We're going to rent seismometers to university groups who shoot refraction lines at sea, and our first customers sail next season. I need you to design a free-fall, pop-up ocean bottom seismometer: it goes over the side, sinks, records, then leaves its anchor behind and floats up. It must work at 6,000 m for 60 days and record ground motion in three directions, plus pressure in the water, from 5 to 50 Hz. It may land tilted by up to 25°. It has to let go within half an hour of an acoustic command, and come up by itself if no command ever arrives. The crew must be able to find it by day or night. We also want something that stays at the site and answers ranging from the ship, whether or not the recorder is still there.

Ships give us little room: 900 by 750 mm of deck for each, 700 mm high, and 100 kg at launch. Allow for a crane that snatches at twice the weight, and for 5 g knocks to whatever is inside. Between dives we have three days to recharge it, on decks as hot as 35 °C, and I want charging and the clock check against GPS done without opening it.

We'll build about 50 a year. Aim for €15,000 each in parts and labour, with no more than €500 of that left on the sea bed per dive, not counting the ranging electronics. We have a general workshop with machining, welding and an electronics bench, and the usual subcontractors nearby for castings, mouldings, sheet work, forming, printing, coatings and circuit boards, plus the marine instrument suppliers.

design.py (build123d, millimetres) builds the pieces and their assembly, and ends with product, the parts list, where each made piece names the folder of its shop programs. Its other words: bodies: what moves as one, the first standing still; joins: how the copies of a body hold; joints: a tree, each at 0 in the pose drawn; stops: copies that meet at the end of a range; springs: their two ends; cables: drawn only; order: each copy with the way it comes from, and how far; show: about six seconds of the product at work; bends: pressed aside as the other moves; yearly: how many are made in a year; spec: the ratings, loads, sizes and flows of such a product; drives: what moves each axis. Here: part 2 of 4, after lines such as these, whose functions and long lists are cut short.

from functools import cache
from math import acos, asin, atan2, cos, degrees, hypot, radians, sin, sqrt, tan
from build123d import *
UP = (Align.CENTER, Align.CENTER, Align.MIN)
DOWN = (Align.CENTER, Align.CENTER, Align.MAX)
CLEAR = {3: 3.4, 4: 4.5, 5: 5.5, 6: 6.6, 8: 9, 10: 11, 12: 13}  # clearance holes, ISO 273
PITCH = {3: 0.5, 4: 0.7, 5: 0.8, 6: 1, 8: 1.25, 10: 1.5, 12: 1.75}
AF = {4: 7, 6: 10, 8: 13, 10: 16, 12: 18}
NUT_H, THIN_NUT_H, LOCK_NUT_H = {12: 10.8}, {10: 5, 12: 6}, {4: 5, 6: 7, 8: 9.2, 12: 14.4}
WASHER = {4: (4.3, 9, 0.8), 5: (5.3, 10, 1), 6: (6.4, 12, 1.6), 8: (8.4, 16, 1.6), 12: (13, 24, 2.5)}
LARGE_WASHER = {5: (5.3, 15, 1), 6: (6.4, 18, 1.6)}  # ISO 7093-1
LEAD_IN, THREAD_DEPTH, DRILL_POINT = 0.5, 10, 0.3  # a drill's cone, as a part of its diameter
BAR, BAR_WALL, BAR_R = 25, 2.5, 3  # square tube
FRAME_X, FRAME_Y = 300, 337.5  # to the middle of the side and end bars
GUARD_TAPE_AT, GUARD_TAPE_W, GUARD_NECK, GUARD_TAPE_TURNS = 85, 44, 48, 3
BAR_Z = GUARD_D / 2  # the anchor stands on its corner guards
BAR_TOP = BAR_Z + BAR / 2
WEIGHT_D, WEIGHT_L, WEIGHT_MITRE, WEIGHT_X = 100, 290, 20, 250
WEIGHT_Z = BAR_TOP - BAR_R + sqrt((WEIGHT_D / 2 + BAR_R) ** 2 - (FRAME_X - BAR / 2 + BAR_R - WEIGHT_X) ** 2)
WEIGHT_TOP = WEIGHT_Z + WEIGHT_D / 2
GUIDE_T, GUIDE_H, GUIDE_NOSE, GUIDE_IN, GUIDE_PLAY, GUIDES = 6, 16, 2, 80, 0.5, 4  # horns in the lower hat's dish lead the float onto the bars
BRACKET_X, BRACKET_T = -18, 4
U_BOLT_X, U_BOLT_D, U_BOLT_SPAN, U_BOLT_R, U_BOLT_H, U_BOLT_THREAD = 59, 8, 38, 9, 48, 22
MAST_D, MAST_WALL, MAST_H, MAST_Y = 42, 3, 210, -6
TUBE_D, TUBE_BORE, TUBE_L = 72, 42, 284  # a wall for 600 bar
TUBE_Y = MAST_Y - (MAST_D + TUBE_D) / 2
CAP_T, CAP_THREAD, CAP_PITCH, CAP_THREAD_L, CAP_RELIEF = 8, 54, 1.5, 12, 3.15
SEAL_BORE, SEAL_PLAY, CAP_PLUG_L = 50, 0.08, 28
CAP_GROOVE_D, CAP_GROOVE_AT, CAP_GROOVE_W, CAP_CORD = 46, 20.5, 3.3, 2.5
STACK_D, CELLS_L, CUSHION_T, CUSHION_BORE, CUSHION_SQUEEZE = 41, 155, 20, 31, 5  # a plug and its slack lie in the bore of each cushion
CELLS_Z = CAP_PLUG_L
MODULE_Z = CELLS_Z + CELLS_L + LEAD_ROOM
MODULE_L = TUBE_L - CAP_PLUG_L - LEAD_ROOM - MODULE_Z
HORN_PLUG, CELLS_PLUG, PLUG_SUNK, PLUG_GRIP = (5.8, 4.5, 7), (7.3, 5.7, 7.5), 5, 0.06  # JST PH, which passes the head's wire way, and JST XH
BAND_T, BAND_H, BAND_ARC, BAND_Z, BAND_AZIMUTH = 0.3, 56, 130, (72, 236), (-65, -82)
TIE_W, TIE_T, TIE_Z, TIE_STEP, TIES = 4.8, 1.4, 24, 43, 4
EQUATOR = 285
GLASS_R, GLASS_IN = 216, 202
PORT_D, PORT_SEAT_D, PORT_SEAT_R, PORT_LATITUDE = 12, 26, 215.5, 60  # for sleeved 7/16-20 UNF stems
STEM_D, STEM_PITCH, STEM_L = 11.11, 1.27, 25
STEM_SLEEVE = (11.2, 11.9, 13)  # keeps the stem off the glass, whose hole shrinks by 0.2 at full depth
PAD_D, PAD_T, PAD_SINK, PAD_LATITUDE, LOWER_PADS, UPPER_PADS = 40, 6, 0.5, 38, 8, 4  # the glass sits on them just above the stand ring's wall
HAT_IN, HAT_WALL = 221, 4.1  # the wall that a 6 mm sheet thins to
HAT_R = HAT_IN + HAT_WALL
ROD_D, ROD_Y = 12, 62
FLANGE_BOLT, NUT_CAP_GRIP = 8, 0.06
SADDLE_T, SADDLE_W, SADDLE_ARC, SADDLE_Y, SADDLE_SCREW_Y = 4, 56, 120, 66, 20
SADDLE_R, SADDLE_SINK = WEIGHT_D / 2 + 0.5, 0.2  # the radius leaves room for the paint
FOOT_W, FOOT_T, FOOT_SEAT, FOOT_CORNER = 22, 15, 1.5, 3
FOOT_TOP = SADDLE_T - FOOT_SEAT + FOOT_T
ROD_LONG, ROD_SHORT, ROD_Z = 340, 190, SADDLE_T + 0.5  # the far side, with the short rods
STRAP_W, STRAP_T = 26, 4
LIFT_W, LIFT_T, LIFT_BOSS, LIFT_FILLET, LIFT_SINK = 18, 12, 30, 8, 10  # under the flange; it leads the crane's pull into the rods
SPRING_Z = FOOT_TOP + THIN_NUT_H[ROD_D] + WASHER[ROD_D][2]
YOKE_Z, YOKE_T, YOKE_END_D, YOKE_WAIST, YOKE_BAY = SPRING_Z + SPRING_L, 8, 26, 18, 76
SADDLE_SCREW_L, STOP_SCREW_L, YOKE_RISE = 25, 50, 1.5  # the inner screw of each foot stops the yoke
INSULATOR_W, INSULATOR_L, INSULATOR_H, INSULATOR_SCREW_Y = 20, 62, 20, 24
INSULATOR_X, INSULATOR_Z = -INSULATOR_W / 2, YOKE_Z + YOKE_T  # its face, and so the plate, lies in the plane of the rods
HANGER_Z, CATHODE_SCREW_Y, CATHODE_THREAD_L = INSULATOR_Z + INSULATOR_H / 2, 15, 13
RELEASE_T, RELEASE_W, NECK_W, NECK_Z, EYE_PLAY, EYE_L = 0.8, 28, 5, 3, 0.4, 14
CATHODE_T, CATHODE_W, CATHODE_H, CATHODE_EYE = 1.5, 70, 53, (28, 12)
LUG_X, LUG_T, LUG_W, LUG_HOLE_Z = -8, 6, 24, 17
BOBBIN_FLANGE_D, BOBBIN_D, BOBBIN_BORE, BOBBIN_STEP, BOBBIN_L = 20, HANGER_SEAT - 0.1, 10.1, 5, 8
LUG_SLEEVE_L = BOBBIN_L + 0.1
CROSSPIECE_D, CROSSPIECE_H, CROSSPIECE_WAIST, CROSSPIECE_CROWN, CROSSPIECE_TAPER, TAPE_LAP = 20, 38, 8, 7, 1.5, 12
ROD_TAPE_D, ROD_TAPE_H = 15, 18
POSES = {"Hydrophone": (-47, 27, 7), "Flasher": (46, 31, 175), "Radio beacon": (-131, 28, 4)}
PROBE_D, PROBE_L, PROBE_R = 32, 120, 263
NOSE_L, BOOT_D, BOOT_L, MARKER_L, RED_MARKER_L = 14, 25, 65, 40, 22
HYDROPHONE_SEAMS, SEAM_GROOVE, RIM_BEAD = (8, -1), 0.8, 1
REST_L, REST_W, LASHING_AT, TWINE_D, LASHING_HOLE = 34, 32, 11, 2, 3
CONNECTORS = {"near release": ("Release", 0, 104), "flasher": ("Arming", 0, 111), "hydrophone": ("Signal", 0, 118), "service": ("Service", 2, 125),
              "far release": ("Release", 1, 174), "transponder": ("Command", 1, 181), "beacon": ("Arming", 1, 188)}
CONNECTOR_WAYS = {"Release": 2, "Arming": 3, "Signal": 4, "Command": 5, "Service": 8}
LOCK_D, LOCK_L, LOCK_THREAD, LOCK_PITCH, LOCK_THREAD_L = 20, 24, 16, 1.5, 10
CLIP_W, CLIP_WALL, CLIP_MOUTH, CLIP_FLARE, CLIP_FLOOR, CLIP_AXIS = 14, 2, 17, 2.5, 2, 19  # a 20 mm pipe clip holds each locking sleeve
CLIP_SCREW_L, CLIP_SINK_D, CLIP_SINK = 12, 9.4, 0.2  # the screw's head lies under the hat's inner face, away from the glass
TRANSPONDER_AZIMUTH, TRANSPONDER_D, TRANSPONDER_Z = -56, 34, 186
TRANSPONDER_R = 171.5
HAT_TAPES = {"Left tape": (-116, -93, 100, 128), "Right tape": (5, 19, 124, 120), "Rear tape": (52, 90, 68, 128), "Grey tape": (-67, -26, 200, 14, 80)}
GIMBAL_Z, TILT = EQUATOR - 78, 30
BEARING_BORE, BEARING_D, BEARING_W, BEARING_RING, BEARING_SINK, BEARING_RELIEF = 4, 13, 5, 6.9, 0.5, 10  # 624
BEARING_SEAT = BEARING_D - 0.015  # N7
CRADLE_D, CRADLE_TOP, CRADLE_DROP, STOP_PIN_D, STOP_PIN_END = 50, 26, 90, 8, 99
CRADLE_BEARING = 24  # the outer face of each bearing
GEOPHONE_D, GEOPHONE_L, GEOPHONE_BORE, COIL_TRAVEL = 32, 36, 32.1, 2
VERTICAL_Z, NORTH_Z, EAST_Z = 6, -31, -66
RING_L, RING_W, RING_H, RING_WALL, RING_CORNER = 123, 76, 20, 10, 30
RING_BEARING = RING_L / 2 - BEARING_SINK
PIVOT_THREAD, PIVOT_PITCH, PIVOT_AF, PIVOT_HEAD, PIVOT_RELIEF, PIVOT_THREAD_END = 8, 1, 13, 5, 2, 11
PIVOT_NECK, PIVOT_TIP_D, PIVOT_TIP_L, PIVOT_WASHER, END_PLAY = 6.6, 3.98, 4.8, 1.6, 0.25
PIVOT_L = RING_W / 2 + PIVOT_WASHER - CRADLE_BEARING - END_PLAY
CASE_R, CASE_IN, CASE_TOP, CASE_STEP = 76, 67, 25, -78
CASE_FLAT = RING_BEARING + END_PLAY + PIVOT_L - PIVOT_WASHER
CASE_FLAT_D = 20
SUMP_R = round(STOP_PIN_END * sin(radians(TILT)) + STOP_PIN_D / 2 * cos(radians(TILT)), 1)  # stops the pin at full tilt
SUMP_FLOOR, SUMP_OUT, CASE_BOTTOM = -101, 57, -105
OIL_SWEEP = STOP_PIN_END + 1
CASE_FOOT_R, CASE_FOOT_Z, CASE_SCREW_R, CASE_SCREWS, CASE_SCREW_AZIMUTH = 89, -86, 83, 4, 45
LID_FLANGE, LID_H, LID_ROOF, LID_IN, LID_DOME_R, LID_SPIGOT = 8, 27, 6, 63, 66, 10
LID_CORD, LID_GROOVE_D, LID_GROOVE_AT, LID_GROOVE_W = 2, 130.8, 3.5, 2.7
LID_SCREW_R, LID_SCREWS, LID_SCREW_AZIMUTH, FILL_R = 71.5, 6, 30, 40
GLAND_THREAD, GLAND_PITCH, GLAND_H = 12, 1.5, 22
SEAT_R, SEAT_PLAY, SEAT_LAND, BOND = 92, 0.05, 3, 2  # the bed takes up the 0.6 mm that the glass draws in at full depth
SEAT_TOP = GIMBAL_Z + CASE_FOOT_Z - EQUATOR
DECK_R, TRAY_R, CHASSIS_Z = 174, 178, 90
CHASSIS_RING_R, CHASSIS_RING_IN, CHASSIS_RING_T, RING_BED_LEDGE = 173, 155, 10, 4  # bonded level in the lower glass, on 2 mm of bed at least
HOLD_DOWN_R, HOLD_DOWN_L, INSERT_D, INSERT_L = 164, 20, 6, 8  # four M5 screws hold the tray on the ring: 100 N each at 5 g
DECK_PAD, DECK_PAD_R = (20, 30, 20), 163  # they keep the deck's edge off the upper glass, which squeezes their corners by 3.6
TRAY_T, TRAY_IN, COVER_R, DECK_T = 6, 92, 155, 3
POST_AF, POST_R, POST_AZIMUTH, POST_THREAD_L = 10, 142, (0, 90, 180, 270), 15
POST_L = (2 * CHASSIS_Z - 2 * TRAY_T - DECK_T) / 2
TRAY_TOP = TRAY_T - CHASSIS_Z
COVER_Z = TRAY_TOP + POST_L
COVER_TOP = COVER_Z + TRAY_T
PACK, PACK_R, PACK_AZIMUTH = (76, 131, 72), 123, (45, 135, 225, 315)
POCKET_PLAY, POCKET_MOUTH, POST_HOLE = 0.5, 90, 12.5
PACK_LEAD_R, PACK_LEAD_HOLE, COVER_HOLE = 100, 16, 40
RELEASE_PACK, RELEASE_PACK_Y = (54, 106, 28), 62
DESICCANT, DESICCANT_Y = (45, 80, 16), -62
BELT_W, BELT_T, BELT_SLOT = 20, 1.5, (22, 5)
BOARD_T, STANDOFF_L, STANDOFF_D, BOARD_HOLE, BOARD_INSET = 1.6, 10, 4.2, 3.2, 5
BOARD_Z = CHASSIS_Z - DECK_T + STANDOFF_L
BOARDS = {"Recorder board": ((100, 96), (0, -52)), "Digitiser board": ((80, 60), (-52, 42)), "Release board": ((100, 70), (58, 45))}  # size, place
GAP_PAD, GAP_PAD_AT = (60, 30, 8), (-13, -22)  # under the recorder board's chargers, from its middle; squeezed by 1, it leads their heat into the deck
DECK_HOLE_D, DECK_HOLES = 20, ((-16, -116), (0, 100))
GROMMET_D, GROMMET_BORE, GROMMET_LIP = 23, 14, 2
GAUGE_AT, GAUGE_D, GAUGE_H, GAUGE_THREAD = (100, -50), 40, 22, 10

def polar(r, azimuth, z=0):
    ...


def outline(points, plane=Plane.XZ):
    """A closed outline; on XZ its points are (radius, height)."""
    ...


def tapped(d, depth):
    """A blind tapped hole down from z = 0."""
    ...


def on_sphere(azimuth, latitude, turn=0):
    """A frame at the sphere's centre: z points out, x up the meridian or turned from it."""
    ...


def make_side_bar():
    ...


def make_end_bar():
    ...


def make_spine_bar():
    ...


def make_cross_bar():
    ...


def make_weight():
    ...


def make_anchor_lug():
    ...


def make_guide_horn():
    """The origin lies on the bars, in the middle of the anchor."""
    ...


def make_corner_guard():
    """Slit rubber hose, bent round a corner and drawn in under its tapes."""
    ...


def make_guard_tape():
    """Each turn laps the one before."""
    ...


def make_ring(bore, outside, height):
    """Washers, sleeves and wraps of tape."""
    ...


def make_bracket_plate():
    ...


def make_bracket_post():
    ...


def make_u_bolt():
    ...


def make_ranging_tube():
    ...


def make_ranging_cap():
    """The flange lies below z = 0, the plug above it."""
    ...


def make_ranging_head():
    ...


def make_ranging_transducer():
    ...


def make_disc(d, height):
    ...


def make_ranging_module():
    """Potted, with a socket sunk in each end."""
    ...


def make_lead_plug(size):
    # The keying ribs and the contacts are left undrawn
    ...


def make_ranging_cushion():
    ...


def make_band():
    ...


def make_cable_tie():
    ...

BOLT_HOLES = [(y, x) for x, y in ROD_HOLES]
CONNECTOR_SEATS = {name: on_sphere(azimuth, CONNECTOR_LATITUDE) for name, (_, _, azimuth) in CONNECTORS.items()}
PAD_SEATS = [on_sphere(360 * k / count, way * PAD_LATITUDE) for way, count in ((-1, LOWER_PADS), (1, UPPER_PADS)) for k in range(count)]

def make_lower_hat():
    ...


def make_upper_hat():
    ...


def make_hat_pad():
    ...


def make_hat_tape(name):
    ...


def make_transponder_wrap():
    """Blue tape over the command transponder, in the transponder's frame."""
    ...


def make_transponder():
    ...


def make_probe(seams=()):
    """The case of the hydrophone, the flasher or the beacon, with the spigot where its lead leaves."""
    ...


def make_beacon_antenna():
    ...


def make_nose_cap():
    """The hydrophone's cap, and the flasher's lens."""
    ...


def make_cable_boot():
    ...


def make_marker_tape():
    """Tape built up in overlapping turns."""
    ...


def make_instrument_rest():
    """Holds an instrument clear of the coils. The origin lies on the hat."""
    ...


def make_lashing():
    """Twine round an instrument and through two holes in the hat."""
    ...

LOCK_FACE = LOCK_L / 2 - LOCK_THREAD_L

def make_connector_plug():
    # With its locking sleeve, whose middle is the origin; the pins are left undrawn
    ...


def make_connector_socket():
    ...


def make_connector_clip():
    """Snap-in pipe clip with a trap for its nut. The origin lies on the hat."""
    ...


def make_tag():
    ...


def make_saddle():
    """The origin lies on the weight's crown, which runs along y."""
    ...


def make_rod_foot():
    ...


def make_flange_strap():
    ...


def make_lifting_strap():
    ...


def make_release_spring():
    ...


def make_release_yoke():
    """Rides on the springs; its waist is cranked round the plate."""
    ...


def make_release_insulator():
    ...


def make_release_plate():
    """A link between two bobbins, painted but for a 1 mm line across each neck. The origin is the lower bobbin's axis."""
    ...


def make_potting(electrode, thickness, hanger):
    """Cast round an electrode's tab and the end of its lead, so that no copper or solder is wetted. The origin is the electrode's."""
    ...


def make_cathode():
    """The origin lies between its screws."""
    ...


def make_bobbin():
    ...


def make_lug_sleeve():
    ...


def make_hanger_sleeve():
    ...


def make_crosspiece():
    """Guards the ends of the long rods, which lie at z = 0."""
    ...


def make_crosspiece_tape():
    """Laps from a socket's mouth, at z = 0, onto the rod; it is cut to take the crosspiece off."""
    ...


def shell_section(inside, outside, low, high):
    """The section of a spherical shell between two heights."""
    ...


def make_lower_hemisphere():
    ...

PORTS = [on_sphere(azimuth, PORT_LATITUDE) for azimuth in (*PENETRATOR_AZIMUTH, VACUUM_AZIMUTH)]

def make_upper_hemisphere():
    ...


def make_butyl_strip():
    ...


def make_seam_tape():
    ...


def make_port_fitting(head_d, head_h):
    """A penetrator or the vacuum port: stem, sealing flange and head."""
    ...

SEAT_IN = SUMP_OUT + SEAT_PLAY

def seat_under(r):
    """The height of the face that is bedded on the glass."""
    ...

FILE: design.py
def make_sensor_seat():
    land, rim = [(r, seat_under(r)) for r in (SEAT_IN + SEAT_LAND, SEAT_R)]
    with BuildPart() as seat:
        with BuildSketch(Plane.XZ):
            with BuildLine():
                RadiusArc(land, rim, BOND - GLASS_IN)
                Polyline(rim, (SEAT_R, -LEAD_IN), (SEAT_R - LEAD_IN, 0), (SEAT_IN + 1, 0), (SEAT_IN, -1), (SEAT_IN, land[1]), land)
            make_face()
        revolve(axis=Axis.Z)
        with PolarLocations(CASE_SCREW_R, CASE_SCREWS, CASE_SCREW_AZIMUTH):
            add(tapped(5, THREAD_DEPTH), mode=Mode.SUBTRACT)
    return seat.part


def make_seat_bed():
    """The origin is the sphere's centre."""
    with BuildPart() as bed:
        revolve(shell_section(GLASS_IN - BOND, GLASS_IN, -GLASS_R, SEAT_TOP), Axis.Z)
        with Locations((0, 0, -GLASS_R)):
            add(make_ring(2 * (SEAT_IN + SEAT_LAND), 2 * SEAT_R, GLASS_R), mode=Mode.INTERSECT)
    return bed.part


CASE_INSIDE = [(CASE_IN + 0.6, CASE_TOP), (CASE_IN, CASE_TOP - 1.6), (CASE_IN, CASE_STEP), (SUMP_R, CASE_STEP), (SUMP_R, SUMP_FLOOR), (0, SUMP_FLOOR)]
CASE_UPPER = [(CASE_R - LEAD_IN, CASE_TOP), (CASE_R, CASE_TOP - LEAD_IN), (CASE_R, CASE_STEP), (CASE_FOOT_R - LEAD_IN, CASE_STEP), (CASE_FOOT_R, CASE_STEP - LEAD_IN)]
CASE_LOWER = [(SUMP_OUT - 1, CASE_BOTTOM), (SUMP_OUT, CASE_BOTTOM + 1), (SUMP_OUT, CASE_FOOT_Z), (CASE_FOOT_R - LEAD_IN, CASE_FOOT_Z), (CASE_FOOT_R, CASE_FOOT_Z + LEAD_IN)]


def make_oil_case():
    with BuildPart() as case:
        revolve(outline([(0, CASE_BOTTOM), *CASE_LOWER, *CASE_UPPER[::-1], *CASE_INSIDE]), Axis.Z)
        Cylinder(PIVOT_THREAD / 2, 2 * CASE_R, rotation=(0, 90, 0), mode=Mode.SUBTRACT)
        with Locations(*[Rot(0, way * 90, 0) * Pos(0, 0, CASE_FLAT) for way in (1, -1)]):
            Cylinder(CASE_FLAT_D / 2, 5, align=UP, mode=Mode.SUBTRACT)
        with Locations((0, 0, CASE_TOP)), PolarLocations(LID_SCREW_R, LID_SCREWS, LID_SCREW_AZIMUTH):
            add(tapped(4, THREAD_DEPTH), mode=Mode.SUBTRACT)
        with Locations((0, 0, CASE_STEP)), PolarLocations(CASE_SCREW_R, CASE_SCREWS, CASE_SCREW_AZIMUTH):
            Cylinder(CLEAR[5] / 2, CASE_STEP - CASE_FOOT_Z, align=DOWN, mode=Mode.SUBTRACT)
    return case.part


def make_damping_oil():
    """The oil lets the cradle level in a minute, and holds it to the case at all frequencies of the geophones."""
    # A litre, 970 g, stands to just under the pivots; only what lies under the cradle's swing is drawn
    rim = (SUMP_R, -sqrt(OIL_SWEEP ** 2 - SUMP_R ** 2))
    with BuildPart() as oil:
        with BuildSketch(Plane.XZ):
            with BuildLine():
                RadiusArc((0, -OIL_SWEEP), rim, -OIL_SWEEP)
                Polyline(rim, (SUMP_R, SUMP_FLOOR), (0, SUMP_FLOOR), (0, -OIL_SWEEP))
            make_face()
        revolve(axis=Axis.Z)
    return oil.part


LID_PLUG_R = CASE_IN - SEAL_PLAY / 2
LID_UPPER = [(LID_DOME_R - 2, LID_H), (LID_DOME_R, LID_H - 2), (LID_DOME_R, LID_FLANGE), (CASE_R - LEAD_IN, LID_FLANGE), (CASE_R, LID_FLANGE - LEAD_IN)]
LID_LOWER = [(LID_PLUG_R - 0.5, -LID_SPIGOT), (LID_PLUG_R, 1.5 - LID_SPIGOT), (LID_PLUG_R, 0), (CASE_R - LEAD_IN, 0), (CASE_R, LEAD_IN)]
LID_INSIDE = [(LID_IN + LEAD_IN, -LID_SPIGOT), (LID_IN, LEAD_IN - LID_SPIGOT), (LID_IN, LID_H - LID_ROOF), (0, LID_H - LID_ROOF)]


def make_case_lid():
    with BuildPart() as lid:
        revolve(outline([(0, LID_H), *LID_UPPER, *LID_LOWER[::-1], *LID_INSIDE]), Axis.Z)
        with Locations((0, 0, -LID_GROOVE_AT - LID_GROOVE_W)):
            add(make_ring(LID_GROOVE_D, 2 * CASE_IN, LID_GROOVE_W), mode=Mode.SUBTRACT)
        with PolarLocations(LID_SCREW_R, LID_SCREWS, LID_SCREW_AZIMUTH):
            Cylinder(CLEAR[4] / 2, LID_FLANGE, align=UP, mode=Mode.SUBTRACT)
        Cylinder(GLAND_THREAD / 2, LID_H, align=UP, mode=Mode.SUBTRACT)
        with Locations((FILL_R, 0)):
            Cylinder(6 / 2, LID_H, align=UP, mode=Mode.SUBTRACT)  # M6 filling hole
    return lid.part


def bearing_seat(relief):
    """A seat for a 624 bearing whose outer face lies at z = 0, with a relief behind its inner ring."""
    with BuildPart() as seat:
        with Locations((0, 0, -BEARING_W)):
            Cylinder(BEARING_SEAT / 2, BEARING_W + 3, align=UP)
            Cylinder(BEARING_RELIEF / 2, relief, align=DOWN)
        Cone(BEARING_SEAT / 2, BEARING_SEAT / 2 + 1.5, 1.5, align=UP)
    return seat.part


def make_gimbal_ring():
    with BuildPart() as ring:
        with BuildSketch():
            RectangleRounded(RING_L, RING_W, RING_CORNER)
            RectangleRounded(RING_L - 2 * RING_WALL, RING_W - 2 * RING_WALL, RING_CORNER - RING_WALL, mode=Mode.SUBTRACT)
        extrude(amount=RING_H / 2, both=True)
        with Locations(*[Rot(0, way * 90, 0) * Pos(0, 0, RING_BEARING) for way in (1, -1)]):
            add(bearing_seat(RING_WALL), mode=Mode.SUBTRACT)
        Cylinder(PIVOT_THREAD / 2, RING_W, rotation=(90, 0, 0), mode=Mode.SUBTRACT)
    return ring.part


SET_SCREWS = [Pos(0, 0, VERTICAL_Z) * Rot(0, 90, 0), Pos(0, 0, NORTH_Z) * Rot(0, 90, 0), Pos(0, 0, EAST_Z) * Rot(-90, 0, 0)]
CRADLE_RELIEF = 1.2


def make_cradle():
    r, pin = CRADLE_D / 2, STOP_PIN_D / 2
    under = lambda x: (x, -sqrt(CRADLE_DROP ** 2 - x ** 2))
    with BuildPart() as cradle:
        with BuildSketch(Plane.XZ):
            with BuildLine():
                RadiusArc(under(pin), under(r), -CRADLE_DROP)
                Polyline(under(r), (r, CRADLE_TOP - 1), (r - 1, CRADLE_TOP), (GEOPHONE_BORE / 2 + LEAD_IN, CRADLE_TOP), (GEOPHONE_BORE / 2, CRADLE_TOP - LEAD_IN),
                         (GEOPHONE_BORE / 2, VERTICAL_Z - GEOPHONE_L / 2), (0, VERTICAL_Z - GEOPHONE_L / 2), (0, -STOP_PIN_END), (pin, -STOP_PIN_END), under(pin))
            make_face()
        revolve(axis=Axis.Z)
        with Locations(Pos(0, 0, NORTH_Z) * Rot(90, 0, 0), Pos(0, 0, EAST_Z) * Rot(0, 90, 0)):
            Cylinder(GEOPHONE_BORE / 2, CRADLE_D + 2, mode=Mode.SUBTRACT)
        with Locations(*[Rot(way * 90, 0, 0) * Pos(0, 0, CRADLE_BEARING) for way in (1, -1)]):
            add(bearing_seat(CRADLE_RELIEF), mode=Mode.SUBTRACT)
        with Locations(*SET_SCREWS):
            Cylinder(4 / 2, CRADLE_D, align=UP, mode=Mode.SUBTRACT)  # M4
    return cradle.part


PIVOT_PROFILE = [(PIVOT_TIP_D / 2 - 0.3, PIVOT_L + PIVOT_TIP_L), (PIVOT_TIP_D / 2, PIVOT_L + PIVOT_TIP_L - LEAD_IN), (PIVOT_TIP_D / 2, PIVOT_L), (PIVOT_NECK / 2, PIVOT_L),
                 (PIVOT_NECK / 2, PIVOT_THREAD_END), (PIVOT_THREAD / 2, PIVOT_THREAD_END - 0.7), (PIVOT_THREAD / 2, PIVOT_RELIEF), (PIVOT_NECK / 2, PIVOT_RELIEF), (PIVOT_NECK / 2, 0)]


def make_pivot_plug():
    with BuildPart() as plug:
        with BuildSketch():
            RegularPolygon(PIVOT_AF / 2, 6, major_radius=False)
        extrude(amount=-PIVOT_HEAD)
        revolve(outline([(0, 0), (0, PIVOT_L + PIVOT_TIP_L), *PIVOT_PROFILE]), Axis.Z)
    return plug.part


def make_geophone():
    # The steel can with its magnet; the coil's leaf springs are left undrawn
    with BuildPart() as can:
        Cylinder(GEOPHONE_D / 2, GEOPHONE_L)
        with Locations((0, 0, 3 - GEOPHONE_L / 2)):
            add(make_ring(20, GEOPHONE_D - 6, GEOPHONE_L - 6), mode=Mode.SUBTRACT)
        with Locations((6, 0, GEOPHONE_L / 2), (-6, 0, GEOPHONE_L / 2)):
            Cylinder(1, 3, align=UP)
    return can.part


COIL_L = GEOPHONE_L - 6 - 2 * COIL_TRAVEL


def make_geophone_coil():
    return make_ring(20.2, GEOPHONE_D - 7, COIL_L)


# ---------------------------------------------------------------- chassis

POSTS = [polar(POST_R, azimuth)[:2] for azimuth in POST_AZIMUTH]
HOLD_DOWNS = [polar(HOLD_DOWN_R, azimuth)[:2] for azimuth in POST_AZIMUTH]
PACK_PLACES = [Rot(0, 0, azimuth) * Pos(PACK_R, 0) for azimuth in PACK_AZIMUTH]
COVER_PLACES = [(Pos(0, RELEASE_PACK_Y) * Rot(0, 0, 90), RELEASE_PACK), (Pos(0, DESICCANT_Y) * Rot(0, 0, 90), DESICCANT)]
BOARD_HOLES = {name: [(a * (size[0] / 2 - BOARD_INSET), b * (size[1] / 2 - BOARD_INSET)) for a in (1, -1) for b in (1, -1)] for name, (size, _) in BOARDS.items()}
STANDOFFS = [(BOARDS[name][1][0] + x, BOARDS[name][1][1] + y) for name in BOARDS for x, y in BOARD_HOLES[name]]


def belt_slots(place, size):
    return [place * Pos(0, way * (size[1] + BELT_SLOT[1]) / 2) for way in (1, -1)]


def make_battery_tray():
    with BuildPart() as tray:
        with BuildSketch():
            Circle(TRAY_R)
            Circle(TRAY_IN, mode=Mode.SUBTRACT)
            with Locations(*POSTS, *HOLD_DOWNS):
                Circle(CLEAR[5] / 2, mode=Mode.SUBTRACT)
            with Locations(*[slot for place in PACK_PLACES for slot in belt_slots(place, PACK)]):
                RectangleRounded(*BELT_SLOT, 1, mode=Mode.SUBTRACT)
        extrude(amount=TRAY_T)
    return tray.part


def make_pack_frame():
    """Cemented on the tray; each pack stands in a pocket of it."""
    with BuildPart() as frame:
        with BuildSketch():
            Circle(TRAY_R)
            Circle(TRAY_IN, mode=Mode.SUBTRACT)
            with Locations(*POSTS):
                Circle(POST_HOLE / 2, mode=Mode.SUBTRACT)
            with Locations(*HOLD_DOWNS):
                Circle(CLEAR[6] / 2, mode=Mode.SUBTRACT)
            with Locations(*PACK_PLACES):
                Rectangle(PACK[0] + 2 * POCKET_PLAY, PACK[1] + 2 * POCKET_PLAY, mode=Mode.SUBTRACT)
                Rectangle(BELT_SLOT[0], PACK[1] + 2 * BELT_SLOT[1], mode=Mode.SUBTRACT)
                Rectangle(PACK[0], POCKET_MOUTH, align=(Align.MAX, Align.CENTER), mode=Mode.SUBTRACT)
        extrude(amount=TRAY_T)
    return frame.part


def make_battery_cover():
    with BuildPart() as cover:
        with BuildSketch():
            Circle(COVER_R)
            Circle(COVER_HOLE / 2, mode=Mode.SUBTRACT)
            with Locations(*POSTS):
                Circle(CLEAR[5] / 2, mode=Mode.SUBTRACT)
            with Locations(*[Rot(0, 0, azimuth) * Pos(PACK_LEAD_R, 2 * BELT_W) for azimuth in PACK_AZIMUTH]):
                Circle(PACK_LEAD_HOLE / 2, mode=Mode.SUBTRACT)
            with Locations(*[slot for place, size in COVER_PLACES for slot in belt_slots(place, size)]):
                RectangleRounded(*BELT_SLOT, 1, mode=Mode.SUBTRACT)
        extrude(amount=TRAY_T)
    return cover.part


def make_deck():
    with BuildPart() as deck:
        with BuildSketch():
            Circle(DECK_R)
            for d, places in ((CLEAR[5], POSTS), (STANDOFF_D, STANDOFFS), (DECK_HOLE_D, DECK_HOLES), (CLEAR[GAUGE_THREAD], [GAUGE_AT])):
                with Locations(*places):
                    Circle(d / 2, mode=Mode.SUBTRACT)
        extrude(amount=DECK_T)
    return deck.part


def make_chassis_ring():
    with BuildPart() as ring:
        add(make_ring(2 * CHASSIS_RING_IN, 2 * CHASSIS_RING_R, CHASSIS_RING_T))
        with Locations(*HOLD_DOWNS):
            Cylinder(INSERT_D / 2, CHASSIS_RING_T, align=UP, mode=Mode.SUBTRACT)
    return ring.part


def make_ring_bed():
    """Fills the wedge between the ring and the glass, and takes up the 0.5 mm that the glass draws in there. The origin is the sphere's centre."""
    under = -CHASSIS_Z - CHASSIS_RING_T
    with BuildPart() as bed:
        with BuildSketch(Plane.XZ):
            Circle(GLASS_IN)
            with Locations((CHASSIS_RING_R - RING_BED_LEDGE, under - RING_BED_LEDGE)):
                Rectangle(2 * CHASSIS_RING_T, CHASSIS_RING_T + RING_BED_LEDGE - 1, align=Align.MIN, mode=Mode.INTERSECT)
            with Locations((0, under)):
                Rectangle(CHASSIS_RING_R, CHASSIS_RING_T, align=Align.MIN, mode=Mode.SUBTRACT)
        revolve(axis=Axis.Z)
    return bed.part


def make_deck_pad():
    with BuildPart() as pad:
        with BuildSketch():
            RectangleRounded(*DECK_PAD[:2], 2)
        extrude(amount=DECK_PAD[2])
    return pad.part


def make_chassis_post():
    with BuildPart() as post:
        with BuildSketch():
            RegularPolygon(POST_AF / 2, 6, major_radius=False)
        extrude(amount=POST_L)
        with Locations(Pos(0, 0, POST_L), Rot(180, 0, 0)):
            add(tapped(5, POST_THREAD_L), mode=Mode.SUBTRACT)
    return post.part


def make_pack(size):
    with BuildPart() as pack:
        Box(*size, align=UP)
        fillet(pack.edges().filter_by(Axis.X).group_by(Axis.Z)[-1], 5)
    return pack.part


def make_belt(size):
    """A hook-and-loop strap round a pack and through the plate under it."""
    with BuildPart() as belt:
        with BuildSketch(Plane.YZ) as loop:
            with Locations((0, -TRAY_T)):
                Rectangle(size[1], size[2] + TRAY_T, align=(Align.CENTER, Align.MIN))
            fillet(loop.vertices().group_by(Axis.Y)[-1], 5)
            inside = loop.sketch
            offset(amount=BELT_T)
        extrude(amount=BELT_W / 2, both=True)
        extrude(inside, BELT_W, both=True, mode=Mode.SUBTRACT)
    return belt.part


def bare_board(name):
    with BuildPart() as board:
        with BuildSketch():
            Rectangle(*BOARDS[name][0])
            with Locations(*BOARD_HOLES[name]):
                Circle(BOARD_HOLE / 2, mode=Mode.SUBTRACT)
        extrude(amount=BOARD_T)
    return board.part


def make_recorder_board():
    return bare_board("Recorder board")


def make_digitiser_board():
    return bare_board("Digitiser board")


def make_release_board():
    return bare_board("Release board")


def make_gap_pad():
    with BuildPart() as pad:
        Box(*GAP_PAD, align=UP)
    return pad.part


def make_grommet():
    with BuildPart() as grommet:
        with Locations((0, 0, -GROMMET_LIP)):
            add(make_ring(GROMMET_BORE, GROMMET_D, DECK_T + 2 * GROMMET_LIP))
        add(make_ring(DECK_HOLE_D, GROMMET_D + 1, DECK_T), mode=Mode.SUBTRACT)
    return grommet.part


def make_vacuum_gauge():
    """An aneroid: it reads against its own sealed capsule, and its stud only mounts it."""
    with BuildPart() as gauge:
        Cylinder(GAUGE_D / 2, GAUGE_H, align=UP)
        Cylinder(GAUGE_THREAD / 2, 12, align=DOWN)
    return gauge.part


# ---------------------------------------------------------------- standard parts

def make_screw(d, length, head_d, head_h, socket):
    with BuildPart() as screw:
        Cylinder(d / 2, length, align=DOWN)
        Cylinder(head_d / 2, head_h, align=UP)
        with BuildSketch(Plane.XY.offset(head_h)):
            RegularPolygon(socket / 2, 6, major_radius=False)
        extrude(amount=-head_h / 2, mode=Mode.SUBTRACT)
    return screw.part


def make_countersunk_screw(d, length):
    with BuildPart() as screw:
        Cylinder(d / 2, length, align=DOWN)
        Cone(d / 2, 1.12 * d, 0.62 * d, align=DOWN)
    return screw.part


def make_nut(d, height, af=None):
    with BuildPart() as nut:
        with BuildSketch():
            RegularPolygon((af or AF[d]) / 2, 6, major_radius=False)
            Circle(d / 2, mode=Mode.SUBTRACT)
        extrude(amount=height)
    return nut.part


def make_bolt(d, length, head_h):
    with BuildPart() as bolt:
        with BuildSketch():
            RegularPolygon(AF[d] / 2, 6, major_radius=False)
        extrude(amount=head_h)
        Cylinder(d / 2, length, align=DOWN)
    return bolt.part


def make_rod(d, length):
    with BuildPart() as rod:
        Cylinder(d / 2, length, align=DOWN)
    return rod.part


def make_insert():
    with BuildPart() as insert:
        Cylinder(INSERT_D / 2, INSERT_L, align=DOWN)
        Cylinder(5 / 2, INSERT_L, align=DOWN, mode=Mode.SUBTRACT)  # M5
    return insert.part


def make_nut_cap():
    r, height, rim, flute = 10, 20, 3, 2.5
    with BuildPart() as cap:
        Cylinder(r, height, align=UP)
        fillet(cap.edges().sort_by(Axis.Z)[-1], 7)
        with Locations((0, 0, rim)), PolarLocations(r + flute / 2, 6, 30):
            Cylinder(flute, height, align=UP, mode=Mode.SUBTRACT)
        Cylinder(r + 1.5, rim - 1, align=UP)
        with BuildSketch():
            RegularPolygon((AF[FLANGE_BOLT] - NUT_CAP_GRIP) / 2, 6, major_radius=False)
        extrude(amount=15, mode=Mode.SUBTRACT)
    return cap.part


def make_o_ring(bore, cord):
    with BuildPart() as ring:
        Torus((bore + cord) / 2, cord / 2)
    return ring.part


def make_gland():
    with BuildPart() as gland:
        add(make_nut(6, 3.5, 15))
        Cylinder(8.3, GLAND_H, align=UP)
        Cylinder(GLAND_THREAD / 2, 8, align=DOWN)
        Cylinder(3, 2 * GLAND_H, mode=Mode.SUBTRACT)
    return gland.part


# ---------------------------------------------------------------- places

SIDES = [Rot(0, 0, turn) * Pos(WEIGHT_X, 0, WEIGHT_TOP) for turn in (0, 180)]  # near, far; x points outward
SADDLES = [side * Rot(0, 0, turn) * Pos(0, SADDLE_Y) for side in SIDES for turn in (0, 180)]
RODS = [side * Pos(0, y) for side in SIDES for y in (ROD_Y, -ROD_Y)]
CORNERS = [Pos(x * FRAME_X, y * FRAME_Y, BAR_Z) * Rot(0, 0, turn) for x, y, turn in ((-1, -1, 0), (1, -1, 90), (1, 1, 180), (-1, 1, 270))]
BRACKET = Pos(BRACKET_X, -FRAME_Y, BAR_TOP)
RANGING = BRACKET * Pos(0, TUBE_Y, BRACKET_T + CAP_T)
RANGING_ENDS = [RANGING, RANGING * Pos(0, 0, TUBE_L) * Rot(180, 0, 0)]
MODULE_SOCKETS = [RANGING * Pos(0, 0, MODULE_Z + PLUG_SUNK) * Rot(180, 0, 0), RANGING * Pos(0, 0, MODULE_Z + MODULE_L - PLUG_SUNK)]  # their floors; z points out
U_LEGS = [BRACKET * Pos(x, y, BRACKET_T) for x in (U_BOLT_X, -U_BOLT_X) for y in (U_BOLT_SPAN / 2, -U_BOLT_SPAN / 2)]
CENTRE, FLIP = Pos(0, 0, EQUATOR), Rot(180, 0, 0)
FLANGE_Z = EQUATOR - WEIGHT_TOP
UPRIGHT = Plane.YZ.location  # stands a flat piece across x
OUTWARD, INWARD = Rot(0, 90, 0), Rot(0, -90, 0)
HANGER = Pos(RELEASE_T - BOBBIN_STEP, 0, HANGER_Z)  # the end of the upper bobbin's barrel; its flange holds the plate against the insulator
BOBBINS = [side * place for place in (Pos(LUG_X + LUG_T, 0, LUG_HOLE_Z), HANGER) for side in SIDES]
SLEEVE_ENDS = [place * OUTWARD * Pos(0, 0, LUG_SLEEVE_L if k < 2 else BOBBIN_L) for k, place in enumerate(BOBBINS)]  # where the washers bear
CATHODE = Pos(-INSULATOR_W - CATHODE_T, 0, HANGER_Z)
BOBBIN_NUTS = [side * place for place in (Pos(LUG_X, 0, LUG_HOLE_Z), CATHODE) for side in SIDES]
BOLTS = [CENTRE * Pos(x, y) for x, y in BOLT_HOLES]
PROBES = {name: CENTRE * on_sphere(*pose) * Pos(0, 0, PROBE_R) for name, pose in POSES.items()}
JOINED = {name: CENTRE * seat * Pos(0, 0, HAT_R + CLIP_AXIS) * INWARD for name, seat in CONNECTOR_SEATS.items()}  # z runs down the hat, from plug to socket
CLIPS = [CENTRE * seat * Pos(0, 0, HAT_R) for seat in CONNECTOR_SEATS.values()]
OF_KIND = {kind: [JOINED[name] for name in CONNECTORS if CONNECTORS[name][0] == kind] for kind in CONNECTOR_WAYS}
TRANSPONDER = CENTRE * Rot(0, 0, TRANSPONDER_AZIMUTH)
GIMBAL = Pos(0, 0, GIMBAL_Z)
LID = GIMBAL * Pos(0, 0, CASE_TOP)
OUTER_AXIS = [GIMBAL * Rot(0, way * 90, 0) for way in (1, -1)]  # z points outward
INNER_AXIS = [GIMBAL * Rot(-way * 90, 0, 0) for way in (1, -1)]
GEOPHONES = [GIMBAL * Pos(0, 0, VERTICAL_Z), GIMBAL * Pos(0, 0, NORTH_Z) * Rot(-90, 0, 0), GIMBAL * Pos(0, 0, EAST_Z) * OUTWARD]
DECK = CENTRE * Pos(0, 0, CHASSIS_Z - DECK_T)
TAGS = [Pos(193, -151, 449) * Rot(0, 0, -20) * Rot(0, 215, 0), Pos(260, 122, 348) * Rot(0, 0, -20) * Rot(0, -60, 0), Pos(-138, -225, 322) * Rot(0, 0, -80) * Rot(0, -115, 0)]

if __name__ == "__main__":
    side_bar, end_bar, cross_bar, weight, lug = make_side_bar(), make_end_bar(), make_cross_bar(), make_weight(), make_anchor_lug()
    guard, guard_tape = make_corner_guard(), make_guard_tape()
    u_bolt, band, tie, cap_seal = make_u_bolt(), make_band(), make_cable_tie(), make_o_ring(CAP_GROOVE_D, CAP_CORD)
    saddle, foot, strap, lifting_strap, yoke = make_saddle(), make_rod_foot(), make_flange_strap(), make_lifting_strap(), make_release_yoke()
    guide, spring, deck_pad, stem_sleeve = make_guide_horn(), make_release_spring(), make_deck_pad(), make_ring(*STEM_SLEEVE)
    insulator, release_plate, cathode, bobbin = make_release_insulator(), make_release_plate(), make_cathode(), make_bobbin()
    potting, cathode_potting = make_potting(release_plate, RELEASE_T, HANGER_Z - LUG_HOLE_Z), make_potting(cathode, CATHODE_T, 0)
    lug_sleeve, hanger_sleeve, insert, tray_screw = make_lug_sleeve(), make_hanger_sleeve(), make_insert(), make_screw(5, HOLD_DOWN_L, 8.5, 5, 4)
    long_rod, short_rod, rod_tape = make_rod(ROD_D, ROD_LONG), make_rod(ROD_D, ROD_SHORT), make_ring(ROD_D, ROD_TAPE_D, ROD_TAPE_H)
    pad, nut_cap, tag, top_tape = make_hat_pad(), make_nut_cap(), make_tag(), make_crosspiece_tape()
    probe, nose, boot, marker, rest = make_probe(), make_nose_cap(), make_cable_boot(), make_marker_tape(), make_instrument_rest()
    lashing, clip, clip_screw = make_lashing(), make_connector_clip(), make_countersunk_screw(4, CLIP_SCREW_L)
    wet_plug, wet_socket = make_connector_plug(), make_connector_socket()
    penetrator, port_nut = make_port_fitting(20, 24), make_nut(STEM_D, 6, 19)
    pivot, geophone, coil = make_pivot_plug(), make_geophone(), make_geophone_coil()
    inner_ring, outer_ring = make_ring(BEARING_BORE, BEARING_RING, BEARING_W), make_ring(BEARING_RING + 0.2, BEARING_D, BEARING_W)
    post, pack, belt, grommet = make_chassis_post(), make_pack(PACK), make_belt(PACK), make_grommet()
    standoff = make_ring(3, STANDOFF_D, STANDOFF_L)
    washer = {d: make_ring(*size) for d, size in WASHER.items()}
    large_washer = {d: make_ring(*size) for d, size in LARGE_WASHER.items()}
    lock_nut = {d: make_nut(d, height) for d, height in LOCK_NUT_H.items()}
    rod_nut, thin_nut = make_nut(ROD_D, NUT_H[ROD_D]), make_nut(ROD_D, THIN_NUT_H[ROD_D])
    m3x6, m4x12, m4x16 = make_screw(3, 6, 5.6, 2.4, 2), make_screw(4, 12, 7, 4, 3), make_screw(4, 16, 7, 4, 3)
    m5x16, m5x25, m6x35 = make_screw(5, 16, 8.5, 5, 4), make_screw(5, 25, 8.5, 5, 4), make_bolt(6, 35, 4)
    saddle_screw, stop_screw = make_countersunk_screw(4, SADDLE_SCREW_L), make_countersunk_screw(4, STOP_SCREW_L)
    m6x25, m8x25, set_screw, stud = make_bolt(6, 25, 4), make_bolt(FLANGE_BOLT, 25, 5.3), make_rod(4, 8), make_rod(5, 25)
    assembly = Compound(children=[
        *[Rot(0, 0, turn) * Pos(0, FRAME_X, BAR_Z) * side_bar for turn in (-90, 90)],  # Side bar
        *[Rot(0, 0, turn) * Pos(0, FRAME_Y, BAR_Z) * end_bar for turn in (180, 0)],  # End bar
        Pos(0, 0, BAR_Z) * Rot(0, 0, 90) * make_spine_bar(),  # Spine bar-1
        *[Pos(0, 0, BAR_Z) * Rot(0, 0, turn) * cross_bar for turn in (0, 180)],  # Cross bar
        *[Rot(0, 0, turn) * Pos(0, WEIGHT_X, WEIGHT_Z) * weight for turn in (-90, 90)],  # Weight
        *[side * Pos(LUG_X, 0) * UPRIGHT * lug for side in SIDES],  # Anchor lug
        *[Rot(0, 0, 360 * k / GUIDES) * Pos(0, GUIDE_T / 2, BAR_TOP) * Rot(90, 0, 0) * guide for k in range(GUIDES)],  # Guide horn
        *[corner * guard for corner in CORNERS],  # Corner guard
        *[corner * leg * Pos(0, 0, GUARD_TAPE_AT) * guard_tape for corner in CORNERS for leg in (OUTWARD, Rot(-90, 0, 0))],  # Guard tape
        BRACKET * make_bracket_plate(),  # Bracket plate-1
        BRACKET * Pos(0, MAST_Y, BRACKET_T) * make_bracket_post(),  # Bracket post-1
        *[BRACKET * Pos(x, 0, -BAR - U_BOLT_D / 2) * Rot(0, 0, 90) * u_bolt for x in (U_BOLT_X, -U_BOLT_X)],  # U-bolt
        *[leg * lock_nut[U_BOLT_D] for leg in U_LEGS],  # U-bolt nut
        RANGING * make_ranging_tube(),  # Ranging tube-1
        RANGING_ENDS[0] * make_ranging_cap(),  # Ranging cap-1
        RANGING_ENDS[1] * make_ranging_head(),  # Ranging head-1
        *[end * Pos(0, 0, CAP_GROOVE_AT + CAP_GROOVE_W / 2) * cap_seal for end in RANGING_ENDS],  # Cap seal
        RANGING * Pos(0, 0, TUBE_L + CAP_T) * make_ranging_transducer(),  # Ranging transducer-1
        *[RANGING * Pos(0, 0, z - CUSHION_SQUEEZE / 2) * make_ranging_cushion() for z in (CELLS_Z + CELLS_L, MODULE_Z + MODULE_L)],  # Ranging cushion
        RANGING * Pos(0, 0, CELLS_Z) * make_disc(STACK_D, CELLS_L),  # Ranging battery-1
        RANGING * Pos(0, 0, MODULE_Z) * make_ranging_module(),  # Ranging module-1
        MODULE_SOCKETS[0] * make_lead_plug(CELLS_PLUG),  # Ranging battery plug-1
        MODULE_SOCKETS[1] * make_lead_plug(HORN_PLUG),  # Transducer plug-1
        *[RANGING * Pos(0, 0, z - CAP_T) * Rot(0, 0, azimuth - BAND_ARC / 2) * band for z, azimuth in zip(BAND_Z, BAND_AZIMUTH)],  # Band
        *[RANGING * Pos(0, 0, TIE_Z + k * TIE_STEP - CAP_T) * tie for k in range(TIES)],  # Cable tie
        *[place * INWARD * bobbin for place in BOBBINS],  # Bobbin
        *[end * FLIP * lug_sleeve for end in SLEEVE_ENDS[:2]],  # Lug sleeve
        *[end * FLIP * hanger_sleeve for end in SLEEVE_ENDS[2:]],  # Hanger sleeve
        *[end * large_washer[6] for end in SLEEVE_ENDS],  # Bobbin washer
        *[end * Pos(0, 0, LARGE_WASHER[6][2]) * m6x25 for end in SLEEVE_ENDS[:2]],  # Bobbin bolt
        *[end * Pos(0, 0, LARGE_WASHER[6][2]) * m6x35 for end in SLEEVE_ENDS[2:]],  # Hanger bolt
        *[place * INWARD * lock_nut[6] for place in BOBBIN_NUTS],  # Bobbin nut
        CENTRE * FLIP * make_lower_hat(),  # Lower hat-1
        CENTRE * make_upper_hat(),  # Upper hat-1
        *[bolt * Pos(0, 0, -HAT_WALL - WASHER[8][2]) * FLIP * m8x25 for bolt in BOLTS],  # Flange bolt
        *[bolt * way * Pos(0, 0, HAT_WALL) * washer[8] for way in (FLIP, Pos()) for bolt in BOLTS],  # Flange washer
        *[bolt * Pos(0, 0, HAT_WALL + WASHER[8][2]) * lock_nut[8] for bolt in BOLTS],  # Flange nut
        *[bolt * Pos(0, 0, HAT_WALL + WASHER[8][2]) * nut_cap for bolt in BOLTS],  # Nut cap
        *[place * saddle for place in SADDLES],  # Saddle
        *[place * Pos(0, 0, FOOT_TOP - FOOT_T) * foot for place in SADDLES],  # Rod foot
        *[place * Pos(0, SADDLE_SCREW_Y, SADDLE_SINK) * FLIP * saddle_screw for place in SADDLES],  # Saddle screw
        *[place * Pos(0, -SADDLE_SCREW_Y, SADDLE_SINK) * FLIP * stop_screw for place in SADDLES],  # Stop screw
        *[place * Pos(0, y, FOOT_TOP) * lock_nut[4] for place in SADDLES for y in (SADDLE_SCREW_Y, -SADDLE_SCREW_Y)],  # Saddle nut
        *[rod * Pos(0, 0, ROD_Z + ROD_LONG) * long_rod for rod in RODS[:2]],  # Long rod
        *[rod * Pos(0, 0, ROD_Z + ROD_SHORT) * short_rod for rod in RODS[2:]],  # Short rod
        *[rod * Pos(0, 0, FOOT_TOP) * thin_nut for rod in RODS],  # Lock nut
        *[rod * Pos(0, 0, FOOT_TOP + THIN_NUT_H[ROD_D]) * washer[ROD_D] for rod in RODS],  # Spring seat
        *[rod * Pos(0, 0, SPRING_Z) * spring for rod in RODS],  # Release spring
        *[rod * Pos(0, 0, INSULATOR_Z + YOKE_RISE) * lock_nut[ROD_D] for rod in RODS],  # Cocking nut
        *[rod * Pos(0, 0, FLANGE_Z - HAT_WALL - LIFT_T - NUT_H[ROD_D]) * rod_nut for rod in RODS],  # Rod nut
        *[rod * Pos(0, 0, FLANGE_Z + HAT_WALL + STRAP_T) * lock_nut[ROD_D] for rod in RODS],  # Top nut
        *[side * Pos(0, 0, FLANGE_Z + HAT_WALL) * strap for side in SIDES],  # Flange strap
        *[side * Pos(0, 0, FLANGE_Z - HAT_WALL - LIFT_T) * lifting_strap for side in SIDES],  # Lifting strap
        *[rod * Pos(0, 0, FLANGE_Z + HAT_WALL + STRAP_T + LOCK_NUT_H[ROD_D]) * rod_tape for rod in RODS[:2]],  # Rod tape
        SIDES[0] * Pos(0, 0, ROD_Z + ROD_LONG) * make_crosspiece(),  # Crosspiece-1
        *[rod * Pos(0, 0, ROD_Z + ROD_LONG + CROSSPIECE_CROWN - CROSSPIECE_H) * top_tape for rod in RODS[:2]],  # Crosspiece tape
        *[side * Pos(0, 0, YOKE_Z) * yoke for side in SIDES],  # Release yoke
        *[side * Pos(INSULATOR_X, 0, INSULATOR_Z) * insulator for side in SIDES],  # Release insulator
        *[side * Pos(INSULATOR_X, y, INSULATOR_Z + INSULATOR_H) * m5x25 for side in SIDES for y in (INSULATOR_SCREW_Y, -INSULATOR_SCREW_Y)],  # Insulator screw
        *[side * Pos(0, 0, LUG_HOLE_Z) * UPRIGHT * release_plate for side in SIDES],  # Release plate
        *[side * Pos(0, 0, LUG_HOLE_Z) * UPRIGHT * potting for side in SIDES],  # Potting
        *[side * CATHODE * UPRIGHT * cathode for side in SIDES],  # Cathode
        *[side * CATHODE * UPRIGHT * cathode_potting for side in SIDES],  # Cathode potting
        *[side * CATHODE * INWARD * Pos(0, y) * m4x12 for side in SIDES for y in (-CATHODE_SCREW_Y, CATHODE_SCREW_Y)],  # Cathode screw
        PROBES["Hydrophone"] * OUTWARD * make_probe(HYDROPHONE_SEAMS),  # Hydrophone-1
        PROBES["Flasher"] * OUTWARD * probe,  # Flasher-1
        PROBES["Radio beacon"] * INWARD * probe,  # Radio beacon-1
        PROBES["Radio beacon"] * OUTWARD * Pos(0, 0, PROBE_L / 2) * make_beacon_antenna(),  # Beacon antenna-1
        PROBES["Hydrophone"] * OUTWARD * Pos(0, 0, -PROBE_L / 2) * nose,  # Nose cap-1
        PROBES["Flasher"] * OUTWARD * Pos(0, 0, -PROBE_L / 2) * nose,  # Flasher lens-1
        *[PROBES[name] * OUTWARD * Pos(0, 0, PROBE_L / 2) * boot for name in ("Hydrophone", "Flasher")],  # Cable boot
        *[PROBES[name] * OUTWARD * Pos(0, 0, PROBE_L / 2 - MARKER_L) * marker for name in ("Hydrophone", "Flasher")],  # Yellow marker tape
        PROBES["Radio beacon"] * OUTWARD * Pos(0, 0, REST_L / 2 + 1) * make_ring(PROBE_D, PROBE_D + 3, RED_MARKER_L),  # Red marker tape-1
        *[place * Pos(0, 0, HAT_R - PROBE_R) * rest for place in PROBES.values()],  # Instrument rest
        *[place * Pos(x, 0) * lashing for place in PROBES.values() for x in (LASHING_AT, -LASHING_AT)],  # Lashing
        *[place * wet_socket for place in OF_KIND["Release"]],  # Release socket
        *[place * wet_plug for place in OF_KIND["Release"]],  # Release plug
        *[place * wet_socket for place in OF_KIND["Arming"]],  # Arming socket
        *[place * wet_plug for place in OF_KIND["Arming"]],  # Arming plug
        JOINED["hydrophone"] * wet_socket,  # Signal socket-1
        JOINED["hydrophone"] * wet_plug,  # Signal plug-1
        JOINED["transponder"] * wet_socket,  # Command socket-1
        JOINED["transponder"] * wet_plug,  # Command plug-1
        JOINED["service"] * wet_socket,  # Service socket-1
        JOINED["service"] * wet_plug,  # Service plug-1
        *[place * clip for place in CLIPS],  # Connector clip
        *[place * Pos(0, 0, CLIP_SINK - HAT_WALL) * FLIP * clip_screw for place in CLIPS],  # Clip screw
        *[place * Pos(0, 0, CLIP_FLOOR) * lock_nut[4] for place in CLIPS],  # Clip nut
        *[place * tag for place in TAGS],  # Tag
        TRANSPONDER * Pos(TRANSPONDER_R, 0, TRANSPONDER_Z) * Rot(-90, 0, 0) * make_transponder(),  # Transponder-1
        TRANSPONDER * make_transponder_wrap(),  # Transponder wrap-1
        CENTRE * Rot(0, 0, HAT_TAPES["Left tape"][0]) * make_hat_tape("Left tape"),  # Left tape-1
        CENTRE * Rot(0, 0, HAT_TAPES["Right tape"][0]) * make_hat_tape("Right tape"),  # Right tape-1
        CENTRE * Rot(0, 0, HAT_TAPES["Rear tape"][0]) * make_hat_tape("Rear tape"),  # Rear tape-1
        CENTRE * Rot(0, 0, HAT_TAPES["Grey tape"][0]) * make_hat_tape("Grey tape"),  # Grey tape-1
        CENTRE * FLIP * make_lower_hemisphere(),  # Lower hemisphere-1
        CENTRE * make_upper_hemisphere(),  # Upper hemisphere-1
        CENTRE * make_butyl_strip(),  # Butyl strip-1
        CENTRE * make_seam_tape(),  # Seam tape-1
        *[CENTRE * seat * Pos(0, 0, GLASS_R - PAD_SINK) * pad for seat in PAD_SEATS],  # Hat pad
        *[CENTRE * port * Pos(0, 0, PORT_SEAT_R) * penetrator for port in PORTS[:-1]],  # Penetrator
        CENTRE * PORTS[-1] * Pos(0, 0, PORT_SEAT_R) * make_port_fitting(14, 14),  # Vacuum port-1
        *[CENTRE * port * Pos(0, 0, PORT_SEAT_R) * FLIP * stem_sleeve for port in PORTS],  # Stem sleeve
        *[CENTRE * port * Pos(0, 0, GLASS_IN + 0.2) * FLIP * port_nut for port in PORTS],  # Port nut
        CENTRE * make_seat_bed(),  # Seat bed-1
        GIMBAL * Pos(0, 0, CASE_FOOT_Z) * make_sensor_seat(),  # Sensor seat-1
        GIMBAL * make_oil_case(),  # Oil case-1
        GIMBAL * make_damping_oil(),  # Damping oil-1
        *[GIMBAL * Pos(*polar(CASE_SCREW_R, CASE_SCREW_AZIMUTH + 360 * k / CASE_SCREWS, CASE_STEP)) * m5x16 for k in range(CASE_SCREWS)],  # Case screw
        LID * make_case_lid(),  # Case lid-1
        LID * Pos(0, 0, -LID_GROOVE_AT - LID_GROOVE_W / 2) * make_o_ring(130, LID_CORD),  # Lid seal-1
        *[LID * Pos(*polar(LID_SCREW_R, LID_SCREW_AZIMUTH + 360 * k / LID_SCREWS, LID_FLANGE)) * m4x16 for k in range(LID_SCREWS)],  # Lid screw
        LID * Pos(0, 0, LID_H) * make_gland(),  # Wire gland-1
        LID * Pos(FILL_R, 0, LID_H) * washer[6],  # Filling washer-1
        LID * Pos(FILL_R, 0, LID_H + WASHER[6][2]) * make_screw(6, 8, 10, 6, 5),  # Filling screw-1
        *[end * Pos(0, 0, CASE_FLAT + PIVOT_WASHER) * FLIP * pivot for end in OUTER_AXIS],  # Pivot plug
        *[end * Pos(0, 0, RING_W / 2 + PIVOT_WASHER) * FLIP * pivot for end in INNER_AXIS],  # Pivot plug
        *[end * Pos(0, 0, CASE_FLAT) * washer[8] for end in OUTER_AXIS],  # Sealing washer
        *[end * Pos(0, 0, RING_W / 2) * washer[8] for end in INNER_AXIS],  # Pivot washer
        *[end * Pos(0, 0, RING_BEARING - BEARING_W) * inner_ring for end in OUTER_AXIS],  # Bearing inner ring
        *[end * Pos(0, 0, CRADLE_BEARING - BEARING_W) * inner_ring for end in INNER_AXIS],  # Bearing inner ring
        *[end * Pos(0, 0, RING_BEARING - BEARING_W) * outer_ring for end in OUTER_AXIS],  # Bearing outer ring
        *[end * Pos(0, 0, CRADLE_BEARING - BEARING_W) * outer_ring for end in INNER_AXIS],  # Bearing outer ring
        GIMBAL * make_gimbal_ring(),  # Gimbal ring-1
        GIMBAL * make_cradle(),  # Cradle-1
        *[GIMBAL * place * Pos(0, 0, GEOPHONE_D / 2 + 8) * set_screw for place in SET_SCREWS],  # Geophone set screw
        GEOPHONES[0] * geophone,  # Vertical geophone-1
        *[place * geophone for place in GEOPHONES[1:]],  # Horizontal geophone
        GEOPHONES[0] * Pos(0, 0, -COIL_L / 2) * coil,  # Vertical geophone coil-1
        *[place * Pos(0, 0, -COIL_L / 2) * coil for place in GEOPHONES[1:]],  # Horizontal geophone coil
        CENTRE * FLIP * Pos(0, 0, CHASSIS_Z) * make_chassis_ring(),  # Chassis ring-1
        CENTRE * make_ring_bed(),  # Ring bed-1
        *[CENTRE * Pos(x, y, -CHASSIS_Z) * insert for x, y in HOLD_DOWNS],  # Ring insert
        *[CENTRE * Pos(x, y, TRAY_TOP + TRAY_T) * large_washer[5] for x, y in HOLD_DOWNS],  # Tray washer
        *[CENTRE * Pos(x, y, TRAY_TOP + TRAY_T + LARGE_WASHER[5][2]) * tray_screw for x, y in HOLD_DOWNS],  # Tray screw
        CENTRE * Pos(0, 0, -CHASSIS_Z) * make_battery_tray(),  # Battery tray-1
        CENTRE * Pos(0, 0, TRAY_TOP) * make_pack_frame(),  # Pack frame-1
        CENTRE * Pos(0, 0, COVER_Z) * make_battery_cover(),  # Battery cover-1
        DECK * make_deck(),  # Deck-1
        *[DECK * Rot(0, 0, azimuth) * Pos(DECK_PAD_R, 0, DECK_T) * deck_pad for azimuth in POST_AZIMUTH],  # Deck pad
        *[CENTRE * Pos(x, y, z) * post for z in (TRAY_TOP, COVER_TOP) for x, y in POSTS],  # Chassis post
        *[CENTRE * Pos(x, y, COVER_Z + (TRAY_T + 25) / 2) * stud for x, y in POSTS],  # Post stud
        *[CENTRE * way * Pos(x, y, CHASSIS_Z) * m5x16 for way in (FLIP, Pos()) for x, y in POSTS],  # Post screw
        *[CENTRE * Pos(0, 0, TRAY_TOP) * place * pack for place in PACK_PLACES],  # Battery pack
        *[CENTRE * Pos(0, 0, TRAY_TOP) * place * belt for place in PACK_PLACES],  # Battery strap
        CENTRE * Pos(0, 0, COVER_TOP) * COVER_PLACES[0][0] * make_pack(RELEASE_PACK),  # Release battery-1
        CENTRE * Pos(0, 0, COVER_TOP) * COVER_PLACES[0][0] * make_belt(RELEASE_PACK),  # Release battery strap-1
        CENTRE * Pos(0, 0, COVER_TOP) * COVER_PLACES[1][0] * make_pack(DESICCANT),  # Desiccant-1
        CENTRE * Pos(0, 0, COVER_TOP) * COVER_PLACES[1][0] * make_belt(DESICCANT),  # Desiccant strap-1
        *[DECK * Pos(x, y) * grommet for x, y in DECK_HOLES],  # Grommet
        *[DECK * Pos(x, y) * standoff for x, y in STANDOFFS],  # Board standoff
        DECK * Pos(*BOARDS["Recorder board"][1]) * Pos(*GAP_PAD_AT, DECK_T) * make_gap_pad(),  # Gap pad-1
        CENTRE * Pos(*BOARDS["Recorder board"][1], BOARD_Z) * make_recorder_board(),  # Recorder board-1
        CENTRE * Pos(*BOARDS["Digitiser board"][1], BOARD_Z) * make_digitiser_board(),  # Digitiser board-1
        CENTRE * Pos(*BOARDS["Release board"][1], BOARD_Z) * make_release_board(),  # Release board-1
        *[CENTRE * Pos(x, y, BOARD_Z + BOARD_T) * m3x6 for x, y in STANDOFFS],  # Board screw
        DECK * Pos(*GAUGE_AT, DECK_T) * make_vacuum_gauge(),  # Vacuum gauge-1
        DECK * Pos(*GAUGE_AT) * FLIP * make_nut(GAUGE_THREAD, THIN_NUT_H[10]),  # Gauge nut-1
    ])


def made(name, material, finish, **more):
    return {name: {"folder": name.lower().replace(" ", "_").replace("-", "_"), "material": material, "finish": finish, **more}}


def bought(name, what, **more):
    return {name: {"bought": what, **more}}


def thread(male, d, pitch, start, end):
    return {"male": male, "d": d, "pitch": pitch, "from": list(start), "to": list(end)}


STEEL, STAINLESS, ALUMINIUM, RED, YELLOW = "mild steel S235", "stainless steel 316", "aluminium 6061-T6", "#8f2a22 paint", "#f2b10a plastic"
A4 = dict(material=STAINLESS, finish="stainless steel")
STEM = [thread(True, STEM_D, STEM_PITCH, (0, 0, -10), (0, 0, -STEM_L))]
CAP_MALE = thread(True, CAP_THREAD, CAP_PITCH, (0, 0, CAP_RELIEF), (0, 0, CAP_THREAD_L))
FLASHER = "LED flasher with clear lens, pressure switch and its own lithium cells, 6000 m"
BEACON = "VHF radio beacon 100 mW with helical antenna, pressure switch and its own lithium cells, 6000 m"
GEOPHONE = "geophone 4.5 Hz 395 ohm, 32 x 36"
LOCK = lambda male: [thread(male, LOCK_THREAD, LOCK_PITCH, (0, 0, LOCK_L / 2), (0, 0, LOCK_FACE))]
tape = lambda colour: dict(material="PVC", finish=f"{colour} plastic", flexible=True)
webbing = dict(material="fabric", finish="black fabric")

PIECES = {
    **made("Side bar", STEEL, RED), **made("End bar", STEEL, RED), **made("Spine bar", STEEL, RED), **made("Cross bar", STEEL, RED),
    **made("Weight", STEEL, RED), **made("Anchor lug", STEEL, RED), **made("Guide horn", STEEL, RED), **made("Bracket plate", STEEL, RED), **made("Bracket post", STEEL, RED),
    **made("U-bolt", STAINLESS, "stainless steel", threads=[thread(True, U_BOLT_D, PITCH[U_BOLT_D], (x, 0, U_BOLT_H - U_BOLT_THREAD), (x, 0, U_BOLT_H)) for x in (U_BOLT_SPAN / 2, -U_BOLT_SPAN / 2)]),
    **made("Ranging tube", ALUMINIUM, "black anodised", threads=[thread(False, CAP_THREAD, CAP_PITCH, (0, 0, a), (0, 0, b)) for a, b in ((0, CAP_THREAD_L), (TUBE_L, TUBE_L - CAP_THREAD_L))]),
    **made("Ranging cap", ALUMINIUM, "black anodised", threads=[CAP_MALE]),
    **made("Ranging head", ALUMINIUM, "#c9a94e anodised", threads=[CAP_MALE]),
    **made("Ranging cushion", "foam", "grey foam"), **made("Band", STAINLESS, "stainless steel"),
    **made("Lower hat", "HDPE", YELLOW), **made("Upper hat", "HDPE", YELLOW), **made("Hat pad", "rubber EPDM", "black rubber"),
    **made("Saddle", STAINLESS, "stainless steel"), **made("Rod foot", STAINLESS, "stainless steel"), **made("Flange strap", STAINLESS, "stainless steel"),
    **made("Lifting strap", STAINLESS, "stainless steel"), **made("Release spring", STAINLESS, "stainless steel"),
    **made("Release yoke", STAINLESS, "stainless steel"), **made("Release insulator", "acetal (POM)", "#77797b plastic"),
